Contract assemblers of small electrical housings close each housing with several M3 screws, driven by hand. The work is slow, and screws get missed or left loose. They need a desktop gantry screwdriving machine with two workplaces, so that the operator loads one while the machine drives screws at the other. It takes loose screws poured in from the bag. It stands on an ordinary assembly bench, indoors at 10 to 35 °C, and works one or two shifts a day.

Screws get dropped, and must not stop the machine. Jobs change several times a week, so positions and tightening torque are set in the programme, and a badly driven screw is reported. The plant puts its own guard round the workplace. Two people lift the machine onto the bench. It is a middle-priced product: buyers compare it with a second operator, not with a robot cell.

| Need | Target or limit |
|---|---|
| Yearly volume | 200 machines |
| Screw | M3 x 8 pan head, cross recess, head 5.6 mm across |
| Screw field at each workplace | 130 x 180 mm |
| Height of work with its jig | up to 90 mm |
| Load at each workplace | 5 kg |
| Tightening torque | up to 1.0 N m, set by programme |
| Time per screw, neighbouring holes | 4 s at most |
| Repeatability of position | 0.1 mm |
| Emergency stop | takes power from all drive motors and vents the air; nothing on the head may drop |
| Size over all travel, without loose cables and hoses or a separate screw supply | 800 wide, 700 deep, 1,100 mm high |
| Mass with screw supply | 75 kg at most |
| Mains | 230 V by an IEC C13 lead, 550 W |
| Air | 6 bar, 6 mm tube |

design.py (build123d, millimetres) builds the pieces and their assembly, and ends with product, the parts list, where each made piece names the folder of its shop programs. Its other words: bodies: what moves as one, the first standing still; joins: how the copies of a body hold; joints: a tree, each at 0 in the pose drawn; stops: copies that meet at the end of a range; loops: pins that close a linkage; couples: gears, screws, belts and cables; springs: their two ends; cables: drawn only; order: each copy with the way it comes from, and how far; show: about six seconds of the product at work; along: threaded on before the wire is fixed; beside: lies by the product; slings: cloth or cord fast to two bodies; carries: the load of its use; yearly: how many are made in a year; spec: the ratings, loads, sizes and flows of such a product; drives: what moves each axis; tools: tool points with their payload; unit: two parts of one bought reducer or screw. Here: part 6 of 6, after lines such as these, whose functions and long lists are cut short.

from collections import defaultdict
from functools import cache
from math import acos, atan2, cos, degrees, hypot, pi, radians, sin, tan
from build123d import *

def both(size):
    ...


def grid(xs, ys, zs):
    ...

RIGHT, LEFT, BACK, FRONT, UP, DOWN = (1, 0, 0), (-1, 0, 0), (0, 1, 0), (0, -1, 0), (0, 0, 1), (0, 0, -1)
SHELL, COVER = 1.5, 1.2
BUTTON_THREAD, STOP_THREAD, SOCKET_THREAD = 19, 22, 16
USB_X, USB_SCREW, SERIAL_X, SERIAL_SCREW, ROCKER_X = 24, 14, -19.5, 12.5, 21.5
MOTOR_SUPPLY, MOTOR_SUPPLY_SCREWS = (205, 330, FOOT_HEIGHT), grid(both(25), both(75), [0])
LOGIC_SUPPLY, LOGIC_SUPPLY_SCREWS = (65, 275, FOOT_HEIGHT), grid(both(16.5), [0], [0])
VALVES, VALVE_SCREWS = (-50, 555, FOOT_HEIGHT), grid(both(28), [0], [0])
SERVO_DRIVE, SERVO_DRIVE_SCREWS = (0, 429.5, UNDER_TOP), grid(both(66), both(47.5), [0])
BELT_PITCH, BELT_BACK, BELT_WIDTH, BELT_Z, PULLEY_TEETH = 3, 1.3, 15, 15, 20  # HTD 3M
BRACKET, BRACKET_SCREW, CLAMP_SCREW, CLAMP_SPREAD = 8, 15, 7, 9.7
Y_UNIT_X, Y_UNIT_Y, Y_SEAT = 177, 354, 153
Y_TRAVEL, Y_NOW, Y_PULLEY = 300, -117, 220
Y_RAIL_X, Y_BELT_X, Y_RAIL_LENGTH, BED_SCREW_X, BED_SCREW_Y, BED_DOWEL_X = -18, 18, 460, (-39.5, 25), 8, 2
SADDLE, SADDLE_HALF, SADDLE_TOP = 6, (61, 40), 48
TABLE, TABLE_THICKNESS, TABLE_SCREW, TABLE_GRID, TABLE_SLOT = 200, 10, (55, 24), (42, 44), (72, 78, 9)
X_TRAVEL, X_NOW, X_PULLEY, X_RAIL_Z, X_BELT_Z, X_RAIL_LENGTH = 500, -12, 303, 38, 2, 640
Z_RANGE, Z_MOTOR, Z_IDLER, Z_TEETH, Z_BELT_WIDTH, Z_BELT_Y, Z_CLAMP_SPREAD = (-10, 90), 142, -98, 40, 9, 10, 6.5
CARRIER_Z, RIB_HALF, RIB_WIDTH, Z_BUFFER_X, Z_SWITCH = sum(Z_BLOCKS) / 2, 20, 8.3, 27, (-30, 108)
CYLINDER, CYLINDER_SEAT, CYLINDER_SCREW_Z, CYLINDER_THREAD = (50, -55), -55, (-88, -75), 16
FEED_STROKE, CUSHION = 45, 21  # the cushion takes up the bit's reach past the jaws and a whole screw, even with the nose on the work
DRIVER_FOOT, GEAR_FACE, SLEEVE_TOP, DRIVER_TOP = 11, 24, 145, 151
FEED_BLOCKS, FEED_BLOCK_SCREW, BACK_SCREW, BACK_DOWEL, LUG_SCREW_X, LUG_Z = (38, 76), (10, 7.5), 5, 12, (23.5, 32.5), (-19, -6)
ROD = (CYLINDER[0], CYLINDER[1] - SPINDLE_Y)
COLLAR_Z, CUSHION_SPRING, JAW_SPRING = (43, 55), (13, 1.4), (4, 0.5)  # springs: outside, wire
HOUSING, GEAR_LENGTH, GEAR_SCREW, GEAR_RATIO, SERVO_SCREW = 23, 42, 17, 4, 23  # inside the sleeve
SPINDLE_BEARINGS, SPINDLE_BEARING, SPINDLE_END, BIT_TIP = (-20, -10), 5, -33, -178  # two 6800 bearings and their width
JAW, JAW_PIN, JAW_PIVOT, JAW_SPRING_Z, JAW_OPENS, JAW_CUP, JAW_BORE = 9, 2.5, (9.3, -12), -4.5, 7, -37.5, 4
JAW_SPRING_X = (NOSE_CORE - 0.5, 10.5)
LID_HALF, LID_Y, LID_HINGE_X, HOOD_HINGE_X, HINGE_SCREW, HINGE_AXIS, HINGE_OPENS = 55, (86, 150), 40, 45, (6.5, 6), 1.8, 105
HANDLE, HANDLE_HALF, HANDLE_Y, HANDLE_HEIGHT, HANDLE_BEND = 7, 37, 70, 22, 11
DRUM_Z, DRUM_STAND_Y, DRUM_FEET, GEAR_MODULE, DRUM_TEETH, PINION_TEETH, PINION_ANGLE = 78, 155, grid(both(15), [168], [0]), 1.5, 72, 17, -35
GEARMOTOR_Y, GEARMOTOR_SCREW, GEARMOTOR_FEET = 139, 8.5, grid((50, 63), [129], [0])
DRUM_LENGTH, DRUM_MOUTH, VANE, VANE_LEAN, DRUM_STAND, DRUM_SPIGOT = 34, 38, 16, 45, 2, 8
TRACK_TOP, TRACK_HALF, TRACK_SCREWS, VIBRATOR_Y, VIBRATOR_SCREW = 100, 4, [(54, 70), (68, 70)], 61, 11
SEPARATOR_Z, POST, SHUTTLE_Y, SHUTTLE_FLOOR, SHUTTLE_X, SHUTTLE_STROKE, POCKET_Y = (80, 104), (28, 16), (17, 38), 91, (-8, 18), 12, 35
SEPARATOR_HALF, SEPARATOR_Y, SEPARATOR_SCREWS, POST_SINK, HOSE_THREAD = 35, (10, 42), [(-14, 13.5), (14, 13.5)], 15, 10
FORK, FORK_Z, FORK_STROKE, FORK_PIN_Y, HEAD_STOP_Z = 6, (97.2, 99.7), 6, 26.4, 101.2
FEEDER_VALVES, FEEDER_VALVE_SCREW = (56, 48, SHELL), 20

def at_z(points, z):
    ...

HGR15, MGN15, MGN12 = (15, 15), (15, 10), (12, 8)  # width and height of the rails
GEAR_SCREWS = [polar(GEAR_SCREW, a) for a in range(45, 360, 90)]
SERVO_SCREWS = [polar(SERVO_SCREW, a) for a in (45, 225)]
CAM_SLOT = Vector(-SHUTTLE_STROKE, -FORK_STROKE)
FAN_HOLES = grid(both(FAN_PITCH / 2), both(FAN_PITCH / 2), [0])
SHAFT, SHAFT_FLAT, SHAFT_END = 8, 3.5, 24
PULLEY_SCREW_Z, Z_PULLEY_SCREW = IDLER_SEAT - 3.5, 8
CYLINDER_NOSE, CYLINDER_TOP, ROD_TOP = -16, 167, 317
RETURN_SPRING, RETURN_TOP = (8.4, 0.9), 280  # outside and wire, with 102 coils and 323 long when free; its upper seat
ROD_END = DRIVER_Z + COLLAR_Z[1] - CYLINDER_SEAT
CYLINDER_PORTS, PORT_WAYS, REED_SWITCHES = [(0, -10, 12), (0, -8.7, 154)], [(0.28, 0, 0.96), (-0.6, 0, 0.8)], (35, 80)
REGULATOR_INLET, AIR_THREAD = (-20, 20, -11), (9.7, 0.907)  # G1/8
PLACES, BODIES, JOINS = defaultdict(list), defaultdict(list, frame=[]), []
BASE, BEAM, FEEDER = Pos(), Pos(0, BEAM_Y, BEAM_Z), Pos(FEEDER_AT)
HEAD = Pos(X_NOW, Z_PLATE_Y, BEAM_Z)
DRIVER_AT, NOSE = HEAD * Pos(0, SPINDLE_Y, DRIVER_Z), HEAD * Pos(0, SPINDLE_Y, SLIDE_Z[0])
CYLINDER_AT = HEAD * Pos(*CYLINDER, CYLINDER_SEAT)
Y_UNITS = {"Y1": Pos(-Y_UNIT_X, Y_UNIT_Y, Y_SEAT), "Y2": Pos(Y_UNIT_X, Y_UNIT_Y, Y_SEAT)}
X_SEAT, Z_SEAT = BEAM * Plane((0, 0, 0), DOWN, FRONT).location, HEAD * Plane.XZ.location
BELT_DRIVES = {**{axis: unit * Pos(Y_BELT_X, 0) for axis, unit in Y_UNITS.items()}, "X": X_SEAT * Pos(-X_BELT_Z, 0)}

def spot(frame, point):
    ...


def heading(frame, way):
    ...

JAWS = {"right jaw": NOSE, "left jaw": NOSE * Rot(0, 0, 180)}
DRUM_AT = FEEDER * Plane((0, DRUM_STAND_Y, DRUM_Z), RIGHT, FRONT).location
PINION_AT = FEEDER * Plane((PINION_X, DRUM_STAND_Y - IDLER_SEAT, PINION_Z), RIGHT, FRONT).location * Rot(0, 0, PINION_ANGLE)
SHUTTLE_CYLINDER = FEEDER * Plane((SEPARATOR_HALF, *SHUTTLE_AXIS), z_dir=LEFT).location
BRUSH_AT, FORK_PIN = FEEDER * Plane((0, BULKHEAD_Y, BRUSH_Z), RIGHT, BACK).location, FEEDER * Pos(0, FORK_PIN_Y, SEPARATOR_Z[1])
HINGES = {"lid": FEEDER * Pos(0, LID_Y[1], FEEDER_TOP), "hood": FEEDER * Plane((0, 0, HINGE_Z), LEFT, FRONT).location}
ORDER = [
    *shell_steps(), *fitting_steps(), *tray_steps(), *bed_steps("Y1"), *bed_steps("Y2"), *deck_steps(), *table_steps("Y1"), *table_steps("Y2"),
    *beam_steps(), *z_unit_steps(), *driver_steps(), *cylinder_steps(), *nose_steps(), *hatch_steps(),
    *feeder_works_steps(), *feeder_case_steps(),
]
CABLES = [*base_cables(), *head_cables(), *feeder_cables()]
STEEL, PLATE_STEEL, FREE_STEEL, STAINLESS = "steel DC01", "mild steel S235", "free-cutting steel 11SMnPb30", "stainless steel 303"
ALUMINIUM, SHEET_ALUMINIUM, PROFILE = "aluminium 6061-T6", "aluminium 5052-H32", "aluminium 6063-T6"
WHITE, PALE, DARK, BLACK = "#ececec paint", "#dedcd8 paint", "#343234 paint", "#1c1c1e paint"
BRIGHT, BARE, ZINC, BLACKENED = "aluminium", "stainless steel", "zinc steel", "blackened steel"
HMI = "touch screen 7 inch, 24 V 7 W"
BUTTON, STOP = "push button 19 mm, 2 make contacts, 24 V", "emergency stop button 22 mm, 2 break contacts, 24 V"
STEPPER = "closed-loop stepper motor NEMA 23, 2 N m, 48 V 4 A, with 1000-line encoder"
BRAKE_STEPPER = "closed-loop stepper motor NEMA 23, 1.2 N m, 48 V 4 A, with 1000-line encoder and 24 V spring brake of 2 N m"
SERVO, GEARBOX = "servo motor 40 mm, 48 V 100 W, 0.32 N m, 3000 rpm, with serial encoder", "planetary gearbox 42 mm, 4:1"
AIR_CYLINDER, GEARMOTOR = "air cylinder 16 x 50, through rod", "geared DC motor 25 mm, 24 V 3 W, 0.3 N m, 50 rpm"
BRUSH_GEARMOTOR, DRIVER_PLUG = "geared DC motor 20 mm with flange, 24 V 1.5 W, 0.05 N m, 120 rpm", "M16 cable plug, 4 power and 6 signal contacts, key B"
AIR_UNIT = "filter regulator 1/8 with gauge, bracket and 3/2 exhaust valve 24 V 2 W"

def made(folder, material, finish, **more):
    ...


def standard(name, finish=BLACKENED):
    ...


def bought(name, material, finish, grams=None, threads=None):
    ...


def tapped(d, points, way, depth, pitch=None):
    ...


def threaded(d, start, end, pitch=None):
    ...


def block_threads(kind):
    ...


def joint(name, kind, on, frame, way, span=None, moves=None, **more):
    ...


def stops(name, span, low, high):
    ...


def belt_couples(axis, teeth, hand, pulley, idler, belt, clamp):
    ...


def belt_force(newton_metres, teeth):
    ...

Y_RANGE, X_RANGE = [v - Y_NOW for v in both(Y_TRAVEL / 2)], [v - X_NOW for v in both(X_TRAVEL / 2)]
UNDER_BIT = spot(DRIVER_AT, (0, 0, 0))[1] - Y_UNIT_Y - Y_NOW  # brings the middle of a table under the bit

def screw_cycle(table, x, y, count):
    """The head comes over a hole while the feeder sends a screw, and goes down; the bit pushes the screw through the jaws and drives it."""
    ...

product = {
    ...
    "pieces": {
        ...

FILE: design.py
        "Bulkhead": made("bulkhead", "stainless steel 304", BARE),
        "Hopper": made("hopper", "stainless steel 304", BARE),
        "Hopper plate": made("hopper_plate", "stainless steel 304", BARE),
        "Hopper roof": made("hopper_roof", "stainless steel 304", BARE),
        "Hopper cheek": made("hopper_cheek", "stainless steel 304", BARE),
        "Hopper gusset": made("hopper_gusset", "stainless steel 304", BARE),
        "Track wing": made("track_wing", "stainless steel 304", BARE),
        "Drum stand": made("drum_stand", STEEL, ZINC),
        "Drum axle": made("drum_axle", FREE_STEEL, BLACKENED, threads=threaded(6, -DRUM_STAND - 1.5, -DRUM_STAND - 10)),
        "Drum": made("drum", "PA12", "#d8d2c0 plastic"),
        "Gearmotor bracket": made("gearmotor_bracket", STEEL, ZINC),
        "Track": made("track", STAINLESS, BARE),
        "Track guard": made("track_guard", "stainless steel 304", BARE),
        "Separator post": made("separator_post", FREE_STEEL, BLACKENED),
        "Separator": made("separator", STAINLESS, BARE),
        "Shuttle": made("shuttle", "brass C360", "brass"),
        "Fork": made("fork", STAINLESS, BARE),
        "Separator cover": made("separator_cover", "stainless steel 304", BARE),
        "Feeder board": made("feeder_board", "FR4", "green plastic"),
        # Standard parts
        "Cap screw M3x10": standard("ISO4762 M3x10"),
        "Cap screw M3x12": standard("ISO4762 M3x12"),
        "Cap screw M3x20": standard("ISO4762 M3x20"),
        "Cap screw M4x10": standard("ISO4762 M4x10"),
        "Cap screw M4x12": standard("ISO4762 M4x12"),
        "Cap screw M4x16": standard("ISO4762 M4x16"),
        "Cap screw M5x12": standard("ISO4762 M5x12"),
        "Cap screw M5x25": standard("ISO4762 M5x25"),
        "Cap screw M3x16": standard("ISO4762 M3x16"),
        "Cap screw M3x30": standard("ISO4762 M3x30"),
        "Cap screw M6x30": standard("ISO4762 M6x30"),
        "Cap screw M8x25": standard("ISO4762 M8x25"),
        "Button screw M2.5x4": standard("ISO7380 M2.5x4", BARE),
        "Button screw M3x5": standard("ISO7380 M3x5", BARE),
        "Button screw M3x6": standard("ISO7380 M3x6", BARE),
        "Button screw M3x8": standard("ISO7380 M3x8", BARE),
        "Button screw M4x6": standard("ISO7380 M4x6", BARE),
        "Button screw M4x8": standard("ISO7380 M4x8", BARE),
        "Button screw M4x12": standard("ISO7380 M4x12", BARE),
        "Button screw M4x16": standard("ISO7380 M4x16", BARE),
        "Countersunk screw M4x12": standard("ISO10642 M4x12"),
        "Set screw M3x4": standard("ISO4026 M3x4"),
        "Set screw M4x4": standard("ISO4026 M4x4"),
        "Set screw M4x5": standard("ISO4026 M4x5"),
        "Set screw M4x8": standard("ISO4026 M4x8"),
        "Set screw M4x12": standard("ISO4026 M4x12"),
        "Nut M6": standard("ISO4032 M6", ZINC),
        "Lock nut M6": standard("ISO7040 M6"),
        "Thin nut M10": bought("panel nut M10x0.75", "brass", "chrome", threads=tapped(10, [(0, 0, 0)], UP, 2.5, 0.75)),
        "Washer M6": standard("ISO7089 M6", ZINC),
        "Wide washer M6": bought("washer ISO 7093, 6.4 x 18 x 1.6", "steel", ZINC),
        "Clinch nut M2.5": standard("CLINCH M2.5", ZINC),
        "Clinch nut M3": standard("CLINCH M3", ZINC),
        "Clinch nut M4": standard("CLINCH M4", ZINC),
        "Clinch nut M6": standard("CLINCH M6", ZINC),
        "Standoff": standard("STANDOFF M3x8", ZINC),
        "Dowel 4x12": standard("ISO2338 4x12", BARE),
        "Dowel 4x24": standard("ISO2338 4x24", BARE),
        "Dowel 2.5x16": standard("ISO2338 2.5x16", BARE),
        "Dowel 2.5x8": standard("ISO2338 2.5x8", BARE),
        "Dowel 6x16": standard("ISO2338 6x16", BARE),
        "E-clip": standard("DIN6799 4"),
        "Retaining ring": bought("spiral retaining ring for a 10 mm shaft", "spring steel", BLACKENED),
        "Idler inner ring": standard("BEARING 686", BARE),
        "Idler outer ring": standard("BEARING 686", BARE),
        "Spindle inner ring": standard("BEARING 6800", BARE),
        "Spindle outer ring": standard("BEARING 6800", BARE),
        "Feeder foot": standard("FOOT 20x12", "black rubber"),
        "Spacer": bought("spacer sleeve 4.3 x 8 x 6", ALUMINIUM, BLACK),
        "Idler spacer": bought("spacer sleeve 6.1 x 8 x 8", "brass", "brass"),
        "Z idler spacer": bought("spacer sleeve 6.1 x 8 x 2", "brass", "brass"),
        "Spindle spacer": bought("spacer sleeve 10.1 x 12.5 x 5", "steel", BARE),
        "Stop ring": bought("polyurethane stop ring 4.3 x 9 x 6", "TPU", "#c8a040 plastic"),
        "Buffer": bought("polyurethane buffer 12 x 15 with M4 stud", "TPU", "#c8a040 plastic", threads=threaded(4, 0, -7)),
        "Foot": bought("machine foot 34 x 22 with M6 stud", "rubber", "black rubber", threads=threaded(6, 0, -10)),
        # Panel parts
        "Screen": bought(HMI, "ABS", "#4a4a4e plastic", 520),
        "Screen glass": bought(HMI, "glass", "#1e78e6 plastic"),
        "Screen clamp": bought("hook clamp for a panel unit, tapped M4", "steel", ZINC, threads=tapped(4, [(5, 0, -5)], DOWN, 9)),
        "Button body": bought(BUTTON, "steel", BARE, 20, threaded(BUTTON_THREAD, 0, -18, 1)),
        "Yellow button": bought(BUTTON, "PC", "#e0b020 plastic"),
        "Green button": bought(BUTTON, "PC", "#50c078 plastic"),
        "Blue button": bought(BUTTON, "PC", "#3c9cdc plastic"),
        "Red button": bought(BUTTON, "PC", "#d83030 plastic"),
        "Button nut": bought("panel nut M19x1", "brass", "chrome", threads=tapped(BUTTON_THREAD, [(0, 0, 0)], UP, 3, 1)),
        "Stop body": bought(STOP, "PA6", "black plastic", threads=threaded(STOP_THREAD, 0, -15, 1)),
        "Stop mushroom": bought(STOP, "PC", "#e83038 plastic"),
        "Stop lock": bought(STOP, "zinc", "chrome"),
        "Stop nut": bought("panel nut M22x1", "PA6", "black plastic", threads=tapped(STOP_THREAD, [(0, 0, 0)], UP, 5, 1)),
        "USB socket": bought("USB A panel socket", "PVC", "#30343c plastic", threads=tapped(3, grid(both(USB_SCREW), [0], [-SHELL]), DOWN, 7)),
        "Serial socket": bought("D-sub 9 panel socket", "PVC", "#3884b8 plastic", threads=tapped(3, grid(both(SERIAL_SCREW), [0], [-SHELL]), DOWN, 6)),
        "Rocker body": bought("rocker switch 2 pole 250 V 10 A, shrouded tabs", "PA6", "black plastic"),
        "Rocker": bought("rocker switch 2 pole 250 V 10 A, shrouded tabs", "PC", "#108868 plastic"),
        "Round socket": bought("M16 panel socket, 6 pins, key A", "zinc", "chrome", 12, threaded(SOCKET_THREAD, 0, -10, 1) + threaded(SOCKET_THREAD, 2, 8, 1)),
        "Side socket": bought("M16 panel socket, 6 pins, key C, left free for the line", "zinc", "chrome", 12, threaded(SOCKET_THREAD, 0, -10, 1)),
        "Guard socket": bought("M16 panel socket, 6 pins, key D, for the plant's guard", "zinc", "chrome", 12, threaded(SOCKET_THREAD, 0, -10, 1)),
        "Driver socket": bought("M16 panel socket, 4 power and 6 signal pins, key B", "zinc", "chrome", 12, threaded(SOCKET_THREAD, 0, -10, 1) + threaded(SOCKET_THREAD, 2, 8, 1)),
        "Socket nut": bought("panel nut M16x1", "brass", "chrome", threads=tapped(SOCKET_THREAD, [(0, 0, 0)], UP, 3, 1)),
        "Plug nut": bought("M16 cable plug, 6 contacts, key A", "zinc", "chrome", threads=tapped(SOCKET_THREAD, [(0, 0, 2.5)], UP, 5.5, 1)),
        "Plug boot": bought("M16 cable plug, 6 contacts, key A", "PVC", "black plastic"),
        "Driver plug": bought(DRIVER_PLUG, "zinc", "chrome", threads=tapped(SOCKET_THREAD, [(0, 0, 2.5)], UP, 5.5, 1)),
        "Driver boot": bought(DRIVER_PLUG, "PVC", "black plastic"),
        "Steel plug": bought("sprung hole plug 14", "steel", "chrome"),
        "White plug": bought("nylon hole plug 14", "PA6", "#dcdad6 plastic"),
        "Grommet": bought("grommet 16 x 10", "rubber", "black rubber"),
        "Lead bush": bought("nylon cable bush 7 x 4", "PA6", "black plastic"),
        "Slot grommet": bought("grommet strip for 2 mm sheet, cut to length", "rubber", "black rubber"),
        "Box grommet": bought("grommet strip for 1.2 mm sheet, cut to length", "rubber", "black rubber"),
        "Hose sleeve": bought("push-in union with a through bore, for 8 mm tube", "PA6", "white plastic"),
        "Hose fitting": bought("push-in fitting M10x1 with a through bore, for 8 mm tube", "brass", "chrome", threads=threaded(HOSE_THREAD, 0, -4.5)),
        "Earth stud": bought("weld stud M4 with earth lug and nut", "steel", ZINC),
        "Earth lug": bought("toothed ring terminal M4", "brass", ZINC),
        "Air union": bought("push-in bulkhead union for 6 mm tube", "brass", "chrome", threads=threaded(SOCKET_THREAD, 0, -16, 1)),
        "Mains inlet": bought("IEC C14 mains inlet 250 V with 6 A fuse", "PA6", "black plastic"),
        "Fan frame": bought("fan 80 x 25, 24 V 2 W", "PA6", "black plastic", threads=tapped(4, FAN_HOLES, UP, 25)),
        "Fan rotor": bought("fan 80 x 25, 24 V 2 W", "PA6", "black plastic"),
        "Earth bar": bought("earth terminal bar, 8 ways", "brass", "brass", threads=tapped(4, grid([0], both(9), [0]), RIGHT, 9)),
        # Electrical units
        "Stepper drive": bought("closed-loop stepper drive 48 V 6 A with ready contact", "aluminium", "black paint", 280),
        "Motor supply": bought("enclosed power supply 230 V to 48 V 350 W", "aluminium", "aluminium", 760, tapped(4, MOTOR_SUPPLY_SCREWS, UP, 6)),
        "Logic supply": bought("enclosed power supply 230 V to 24 V 100 W", "aluminium", "aluminium", 340, tapped(4, LOGIC_SUPPLY_SCREWS, UP, 6)),
        "DIN rail": bought("DIN rail 35 x 7.5", "steel", ZINC),
        "PLC": bought("PLC 24 V, 24 inputs, 16 outputs, 4 pulse axes", "ABS", "#585c64 plastic", 520),
        "Safety relay": bought("safety relay 24 V, two channels, monitored reset, 3 make contacts of 6 A", "PA6", "#e0b020 plastic", 200),
        "Terminal blocks": bought("terminal blocks 2.5 mm2, 12 ways, one of them earthing the rail", "PA6", "grey plastic", 100),
        "Contactor": bought("contactor 230 V 9 A, coil 24 V, with auxiliary contact", "PA6", "#d8d8d0 plastic", 200),
        "Breaker": bought("circuit breaker 2 pole 230 V 6 A", "PA6", "white plastic", 220),
        "Valve block": bought("5/2 solenoid valve 24 V 3 W on a manifold with pressure switch", "aluminium", "aluminium", 300, tapped(4, VALVE_SCREWS, UP, 8)),
        "Servo drive": bought("servo drive 48 V 100 W with torque control", "aluminium", "black paint", 650, tapped(4, SERVO_DRIVE_SCREWS, DOWN, 8)),
        # Drive parts
        "Stepper": bought(STEPPER, "steel", "black paint", 1130),
        "Stepper shaft": bought(STEPPER, "steel", BARE),
        "Brake stepper": bought(BRAKE_STEPPER, "steel", "black paint", 1150),
        "Brake stepper shaft": bought(BRAKE_STEPPER, "steel", BARE),
        "Pulley": bought("timing pulley HTD 3M, 20 teeth, bore 8", "aluminium", "aluminium", threads=tapped(4, [(SHAFT / 2, 0, PULLEY_SCREW_Z)], RIGHT, 5)),
        "Z pulley": bought("timing pulley HTD 3M, 40 teeth, bore 8", "aluminium", "aluminium", threads=tapped(4, [(SHAFT / 2, 0, Z_BELT_Y)], RIGHT, 14)),
        "Idler": bought("idler pulley HTD 3M, 20 teeth, bore 13", "aluminium", "aluminium"),
        "Z idler": bought("idler pulley HTD 3M, 40 teeth, bore 13", "aluminium", "aluminium"),
        "Y belt": bought("timing belt HTD 3M x 15, cut to 939", "rubber", "black rubber"),
        "X belt": bought("timing belt HTD 3M x 15, cut to 1272", "rubber", "black rubber"),
        "Z belt": bought("timing belt HTD 3M x 9, cut to 600", "rubber", "black rubber"),
        "Belt clamp": bought("toothed clamp plate for HTD 3M x 15", "aluminium", "aluminium"),
        "Z belt clamp": bought("toothed clamp plate for HTD 3M x 9, tapped", "steel", ZINC, threads=tapped(3, grid([0], both(CLAMP_SCREW), both(Z_CLAMP_SPREAD)), RIGHT, 2.5)),
        "Y rail": bought("linear guide HGR15 with HGH15CA blocks", "steel", BARE),
        "X rail": bought("linear guide HGR15 with HGH15CA blocks", "steel", BARE),
        "Guide block": bought("linear guide HGR15 with HGH15CA blocks", "steel", BARE, 180, block_threads("HGH15")),
        "Z rail": bought("linear guide MGN15 with MGN15C blocks", "steel", BLACKENED),
        "Z block": bought("linear guide MGN15 with MGN15C blocks", "steel", BARE, 59, block_threads("MGN15")),
        "Feed rail": bought("linear guide MGN12 with MGN12C blocks", "steel", BARE),
        "Feed block": bought("linear guide MGN12 with MGN12C blocks", "steel", BARE, 34, block_threads("MGN12")),
        "Home switch": bought("slotted optical sensor 24 V", "PC", "black plastic"),
        # Head
        "Drag chain": bought("drag chain 14 x 34, bend radius 48, with end brackets", "PA6", "#262628 plastic"),
        "Ring sensor": bought("inductive ring sensor 24 V, bore 10", "PA6", "#f07838 plastic"),
        "Ring coil": bought("inductive ring sensor 24 V, bore 10", "PA6", "black plastic"),
        "Cylinder": bought(AIR_CYLINDER, "steel", BARE, 120, threaded(CYLINDER_THREAD, 0, CYLINDER_NOSE, 1.5) + tapped(5, CYLINDER_PORTS, BACK, 5)),
        "Piston rod": bought(AIR_CYLINDER, "steel", "#988c80 steel", threads=threaded(6, ROD_END, ROD_END - 7) + threaded(6, RETURN_TOP - 5, ROD_TOP)),
        "Stroke sleeve": bought("stroke adjusting nut M6 with sleeve of 9 mm bore and lock nut", "aluminium", "aluminium", threads=tapped(6, [(0, 0, RETURN_TOP)], UP, 26)),
        "Rod cap": bought("dip-moulded cap for M6", "PVC", "#5c84d0 plastic"),
        "Cylinder nut": bought("cylinder nut M16x1.5", "steel", ZINC, threads=tapped(CYLINDER_THREAD, [(0, 0, 0)], UP, 6, 1.5)),
        "Elbow": bought("push-in elbow M5 with throttle, for 4 mm tube", "PA6", "white plastic", threads=threaded(5, 0, -3)),
        "Reed switch": bought("reed switch 24 V on a band clamp", "PA6", "#b8b8b8 plastic", threads=tapped(3, [(0.5, 13, 0)], RIGHT, 2.5)),
        "Gearbox": bought(GEARBOX, "steel", BARE, 300, tapped(4, at_z(GEAR_SCREWS, 0), UP, 9) + tapped(4, at_z(SERVO_SCREWS, GEAR_LENGTH), DOWN, 9)),
        "Sun hub": bought(GEARBOX, "steel", BARE),
        "Gearbox shaft": bought(GEARBOX, "steel", BARE),
        "Servo": bought(SERVO, "steel", "black paint", 400),
        "Servo shaft": bought(SERVO, "steel", BARE),
        "Bit holder": bought("magnet bit holder for 6.35 hexagon, M6 stud", "steel", BARE, threads=threaded(6, SPINDLE_END, SPINDLE_END + 8)),
        "Bit": bought("screwdriver bit PH1, 6.35 hexagon, 3.5 x 143", "steel", BARE),
        # Feeder
        "Fixed leaf": bought("brass stop hinge 22 x 19, opens 105 degrees", "brass", "brass"),
        "Moving leaf": bought("brass stop hinge 22 x 19, opens 105 degrees", "brass", "brass"),
        "Handle": bought("bow handle 74, tapped M4", "steel", "chrome", threads=tapped(4, grid(both(HANDLE_HALF), [0], [0]), UP, 8)),
        "Display": bought("serial touch display 3.5 inch, 24 V 2 W", "ABS", "#181c24 plastic", 80),
        "Display glass": bought("serial touch display 3.5 inch, 24 V 2 W", "glass", "#404448 plastic"),
        "Alarm lamp": bought("flashing alarm lamp with buzzer 24 V", "PC", "#a01020 plastic", threads=threaded(10, 0, -9, 0.75)),
        "Feeder button": bought("push button 10 mm, 24 V", "steel", BARE, threads=threaded(10, 0, -9, 0.75)),
        "Needle valve": bought("panel needle valve for 4 mm tube", "brass", "chrome", threads=threaded(10, 0, -9, 0.75)),
        "Gearmotor": bought(GEARMOTOR, "steel", ZINC, 95, tapped(3, grid(both(GEARMOTOR_SCREW), [0], [0]), DOWN, 6)),
        "Gearmotor shaft": bought(GEARMOTOR, "steel", BARE),
        "Pinion": bought("spur gear module 1.5, 17 teeth, bore 4", "brass", "brass", threads=tapped(3, [(2, 0, -3)], RIGHT, 4)),
        "Vibrator": bought("linear vibrator 24 V 5 W", "steel", "grey paint", 300, tapped(3, grid(both(VIBRATOR_SCREW), [0], [0]), UP, 8) + tapped(3, [(-TRACK_HALF, y - VIBRATOR_Y, z - SHELL) for y, z in TRACK_SCREWS], LEFT, 8)),
        "Brush": bought("nylon wheel brush 43 x 8, bore 4 with flat", "PA6", "black plastic"),
        "Brush motor": bought(BRUSH_GEARMOTOR, "steel", ZINC, 45),
        "Brush motor shaft": bought(BRUSH_GEARMOTOR, "steel", BARE),
        "Hood catch": bought("magnet catch 15 N", "ABS", "white plastic"),
        "Track sensor": bought("reflective optical sensor 24 V", "PC", "black plastic"),
        "Pin cylinder": bought("air cylinder 6 x 15, spring return", "brass", "chrome", threads=threaded(8, 0, 10)),
        "Pin rod": bought("air cylinder 6 x 15, spring return", "steel", BARE, threads=threaded(3, SEPARATOR_HALF - SHUTTLE_X[1], SEPARATOR_HALF - SHUTTLE_X[1] + 6)),
        "Feeder valves": bought("two 3/2 solenoid valves 24 V 1 W on a manifold", "aluminium", "aluminium", 90, tapped(3, grid([0], both(FEEDER_VALVE_SCREW), [0]), UP, 8)),
        "Regulator": bought(AIR_UNIT, "aluminium", "#c8c8c4 paint", 180, tapped(AIR_THREAD[0], [REGULATOR_INLET], RIGHT, 8, AIR_THREAD[1])),
        "Inlet fitting": bought("push-in fitting G1/8 for 6 mm tube", "brass", "chrome", threads=threaded(AIR_THREAD[0], 0, -7, AIR_THREAD[1])),
        "Exhaust valve": bought(AIR_UNIT, "aluminium", "black paint", 70),
    },
    "bodies": BODIES,
    "joins": JOINS,

    "joints": [
        *[joint(axis, "slide", "frame", unit * Pos(Y_RAIL_X, Y_NOW, HGR15[1]), BACK, Y_RANGE) for axis, unit in Y_UNITS.items()],
        joint("X", "slide", "frame", BEAM * Pos(X_NOW, -HGR15[1], 0), RIGHT, X_RANGE),
        joint("Z", "slide", "X", HEAD * Pos(0, -MGN15[1], CARRIER_Z), UP, Z_RANGE),
        *[joint(f"{axis} {wheel}", "hinge", "frame", frame * Pos(0, end * (X_PULLEY if axis == "X" else Y_PULLEY), BELT_Z), UP)
          for axis, frame in BELT_DRIVES.items() for wheel, end in (("motor", 1), ("idler", -1))],
        *[joint(f"Z {wheel}", "hinge", "X", Z_SEAT * Pos(0, z, Z_BELT_Y), UP) for wheel, z in (("motor", Z_MOTOR), ("idler", Z_IDLER))],
        joint("bit feed", "slide", "Z", CYLINDER_AT, UP, (0, FEED_STROKE), "rod"),
        joint("cushion", "slide", "rod", DRIVER_AT * Pos(*ROD, LUG_Z[1]), UP, (0, CUSHION), "driver"),
        joint("spindle", "hinge", "driver", DRIVER_AT, UP),
        joint("servo", "hinge", "driver", DRIVER_AT * Pos(0, 0, GEAR_FACE + GEAR_LENGTH), UP),
        *[joint(jaw, "hinge", "Z", frame * Pos(JAW_PIVOT[0], 0, JAW_PIVOT[1]), FRONT, (0, JAW_OPENS)) for jaw, frame in JAWS.items()],
        joint("drum", "hinge", "frame", DRUM_AT * Pos(0, 0, BELT_Z), UP),
        joint("pinion", "hinge", "frame", PINION_AT, UP),
        joint("shuttle", "slide", "frame", SHUTTLE_CYLINDER, UP, (0, SHUTTLE_STROKE)),
        joint("fork", "slide", "shuttle", FEEDER * Pos(0, FORK_PIN_Y, FORK_Z[1]), FRONT, (0, FORK_STROKE)),
        joint("brush", "hinge", "frame", BRUSH_AT, UP),
        *[joint(name, "hinge", "frame", frame * Pos(0, 0, HINGE_AXIS), LEFT, (0, HINGE_OPENS), holds_by="hand") for name, frame in HINGES.items()],
    ],
    "loops": [{"between": ["frame", "fork"], "type": "slot", "at": spot(FORK_PIN, (0, 0, 1.5)), "axis": list(UP), "along": heading(FEEDER, CAM_SLOT.normalized())}],
    "stops": [
        *stops("Y1", Y_RANGE, ("Saddle-1", "Buffer-1"), ("Saddle-1", "Buffer-2")),
        *stops("Y2", Y_RANGE, ("Saddle-2", "Buffer-3"), ("Saddle-2", "Buffer-4")),
        *stops("X", X_RANGE, ("Carriage-1", "Buffer-5"), ("Carriage-1", "Buffer-6")),
        *stops("Z", Z_RANGE, ("Z carrier-1", "Buffer-7"), ("Z carrier-1", "Buffer-8")),
        *stops("bit feed", (0, FEED_STROKE), ("Stroke sleeve-1", "Cylinder-1"), ("Push rod-1", "Cylinder-1")),
        *stops("cushion", (0, CUSHION), ("Lug-1", "Washer M6-1"), ("Lug-1", "Push rod-1")),
        *[stop for n, jaw in enumerate(JAWS, 1) for stop in stops(jaw, (0, JAW_OPENS), (f"Jaw-{n}", "Nose-1"), (f"Jaw-{n}", "Nose-1"))],
        *stops("shuttle", (0, SHUTTLE_STROKE), ("Shuttle-1", "Separator-1"), ("Shuttle-1", "Separator-1")),
        *stops("hood", (0, HINGE_OPENS), ("Feeder hood-1", "Feeder case-1"), ("Moving leaf-1", "Apron-1")),
        *stops("lid", (0, HINGE_OPENS), ("Feeder lid-1", "Bulkhead-1"), ("Moving leaf-3", "Feeder case-1")),
    ],
    "couples": [
        *[couple for n, (axis, belt) in enumerate((("Y1", "Y belt-1"), ("Y2", "Y belt-2"), ("X", "X belt-1")), 1)
          for couple in belt_couples(axis, PULLEY_TEETH, -1, f"Pulley-{n}", f"Idler-{n}", belt, f"Belt clamp-{n}")],
        *belt_couples("Z", Z_TEETH, 1, "Z pulley-1", "Z idler-1", "Z belt-1", "Z belt clamp-1"),
        {"follows": "servo", "drive": "spindle", "ratio": GEAR_RATIO, "between": ["Sun hub-1", "Gearbox shaft-1"], "unit": True},
        {"follows": "pinion", "drive": "drum", "ratio": -DRUM_TEETH / PINION_TEETH, "between": ["Pinion-1", "Drum-1"]},
    ],
    "drives": [
        *[{"joint": axis, "by": [f"Stepper-{n}", f"Stepper shaft-{n}"], "rated": belt_force(1.4, PULLEY_TEETH), "peak": belt_force(2, PULLEY_TEETH), "speed": 500}
          for n, axis in enumerate(BELT_DRIVES, 1)],
        {"joint": "Z", "by": ["Brake stepper-1", "Brake stepper shaft-1"], "rated": belt_force(1.1, Z_TEETH), "peak": belt_force(1.2, Z_TEETH), "speed": 250, "brake": True},
        {"joint": "bit feed", "by": ["Cylinder-1", "Piston rod-1"], "rated": 86, "peak": 103, "speed": 200},  # at 5 and 6 bar
        {"joint": "spindle", "by": ["Servo-1", "Servo shaft-1"], "rated": 1.2, "peak": 1.8, "speed": 4500},
        {"joint": "drum", "by": ["Gearmotor-1", "Gearmotor shaft-1"], "rated": 1.1, "peak": 2, "speed": 70},
        {"joint": "brush", "by": ["Brush motor-1", "Brush motor shaft-1"], "rated": 0.05, "peak": 0.1, "speed": 720},
        {"joint": "shuttle", "by": ["Pin cylinder-1", "Pin rod-1"], "rated": 10, "peak": 13, "speed": 100},
    ],
    "tools": [
        {"on": "Bit-1", "at": spot(DRIVER_AT, (0, 0, BIT_TIP)), "payload_kg": 0.01},
        *[{"on": f"Table-{n}", "at": spot(unit, (0, Y_NOW, SADDLE_TOP + TABLE_THICKNESS)), "payload_kg": 5} for n, unit in enumerate(Y_UNITS.values(), 1)],
    ],
    "springs": [
        {"copy": "Cushion spring-1", "from": ["driver", spot(DRIVER_AT, (*ROD, LUG_Z[1]))], "to": ["rod", spot(DRIVER_AT, (*ROD, COLLAR_Z[0]))]},
        {"copy": "Return spring-1", "from": ["Z", spot(CYLINDER_AT, (0, 0, CYLINDER_TOP))], "to": ["rod", spot(CYLINDER_AT, (0, 0, RETURN_TOP))]},
        *[{"copy": f"Jaw spring-{n}", "from": ["Z", spot(frame, (JAW_SPRING_X[0], 0, JAW_SPRING_Z))], "to": [jaw, spot(frame, (JAW_SPRING_X[1], 0, JAW_SPRING_Z))]}
          for n, (jaw, frame) in enumerate(JAWS.items(), 1)],
    ],
    "slings": [["Drag chain-1", "frame", "X"]],  # a chain of links that rolls between beam and head
    # 230 V, 6 A, all inside the base: fused inlet, rocker, breaker; from there to the 24 V supply, and through the contactor to the 48 V supply.
    # 48 V, 7.3 A: the four stepper drives and the servo drive. One cable each to the Y1, Y2, X and Z motors carries phases (4 A) and encoder, and for
    # Z the brake; the green cable carries the servo's three phases and screen on four power pins, and its encoder on six signal pins.
    # 24 V, 4.5 A: terminal blocks, then PLC, screen, safety relay and interface board (fan).
    # Both contacts of the stop button go to the safety relay, in series with the two contacts of the plant's guard on the guard socket.
    # The relay closes again only when the yellow button resets it. It switches the contactor's
    # coil and the run rail, 24 V 1.3 A: Z brake (0.3 A), bit feed valve and, by the rear socket, the feeder and the exhaust valve of the air supply.
    # A stop thus takes the power from all five motors and the feeder, sets the brake and vents both cylinders and the blast.
    # The return spring then holds up the driver.
    # The PLC's brake output passes the ready contacts of all four stepper drives in series, and is read back: a drive's fault sets the brake and ends the cycle.
    # Earth: from the inlet to a bar on the base, and from there one wire each to both supplies, deck, hatch, the tray's rail, backbone and Z plate.
    # The PLC sends pulses to the four stepper drives, starts the servo drive and reads its torque and alarm; it also reads five buttons,
    # four home switches, two reed switches, ring sensor, pressure switch and contactor.
    # Air, 5 bar: from filter regulator and exhaust valve to the feeder's valves (shuttle; blast through the needle valve) and to the base's valve (bit feed).
    # The feeder board drives the motors of drum and brush, vibrator, both valves, lamp and display, and reads the track sensor and both buttons.
    "cables": CABLES,
    "order": ORDER,
    "beside": ["Feeder tub-1"],  # the feeder stands free, tied to the machine by one cable and two hoses
    "carries": [{"on": [f"Table-{n}"], "newtons": 130} for n in (1, 2)],
    "show": [
        {"move": {"Z": 70, "bit feed": FEED_STROKE}, "seconds": 0.4},
        *screw_cycle("Y1", -Y_UNIT_X + TABLE_GRID[0], TABLE_GRID[1], 1),
        {"move": {"Y1": Y_RANGE[0], "Y2": UNDER_BIT, "X": 0}, "seconds": 0.7},
        *screw_cycle("Y2", Y_UNIT_X + TABLE_GRID[0], 2 * TABLE_GRID[1], 2),
        {"move": {"X": 0, "Y1": 0, "Y2": 0}, "seconds": 0.7},
    ],
    # The mass is an estimate: 55 kg for the machine and 5 for the feeder.
    "spec": {"grams": 60000, "volts": 230, "watts": 550},
}
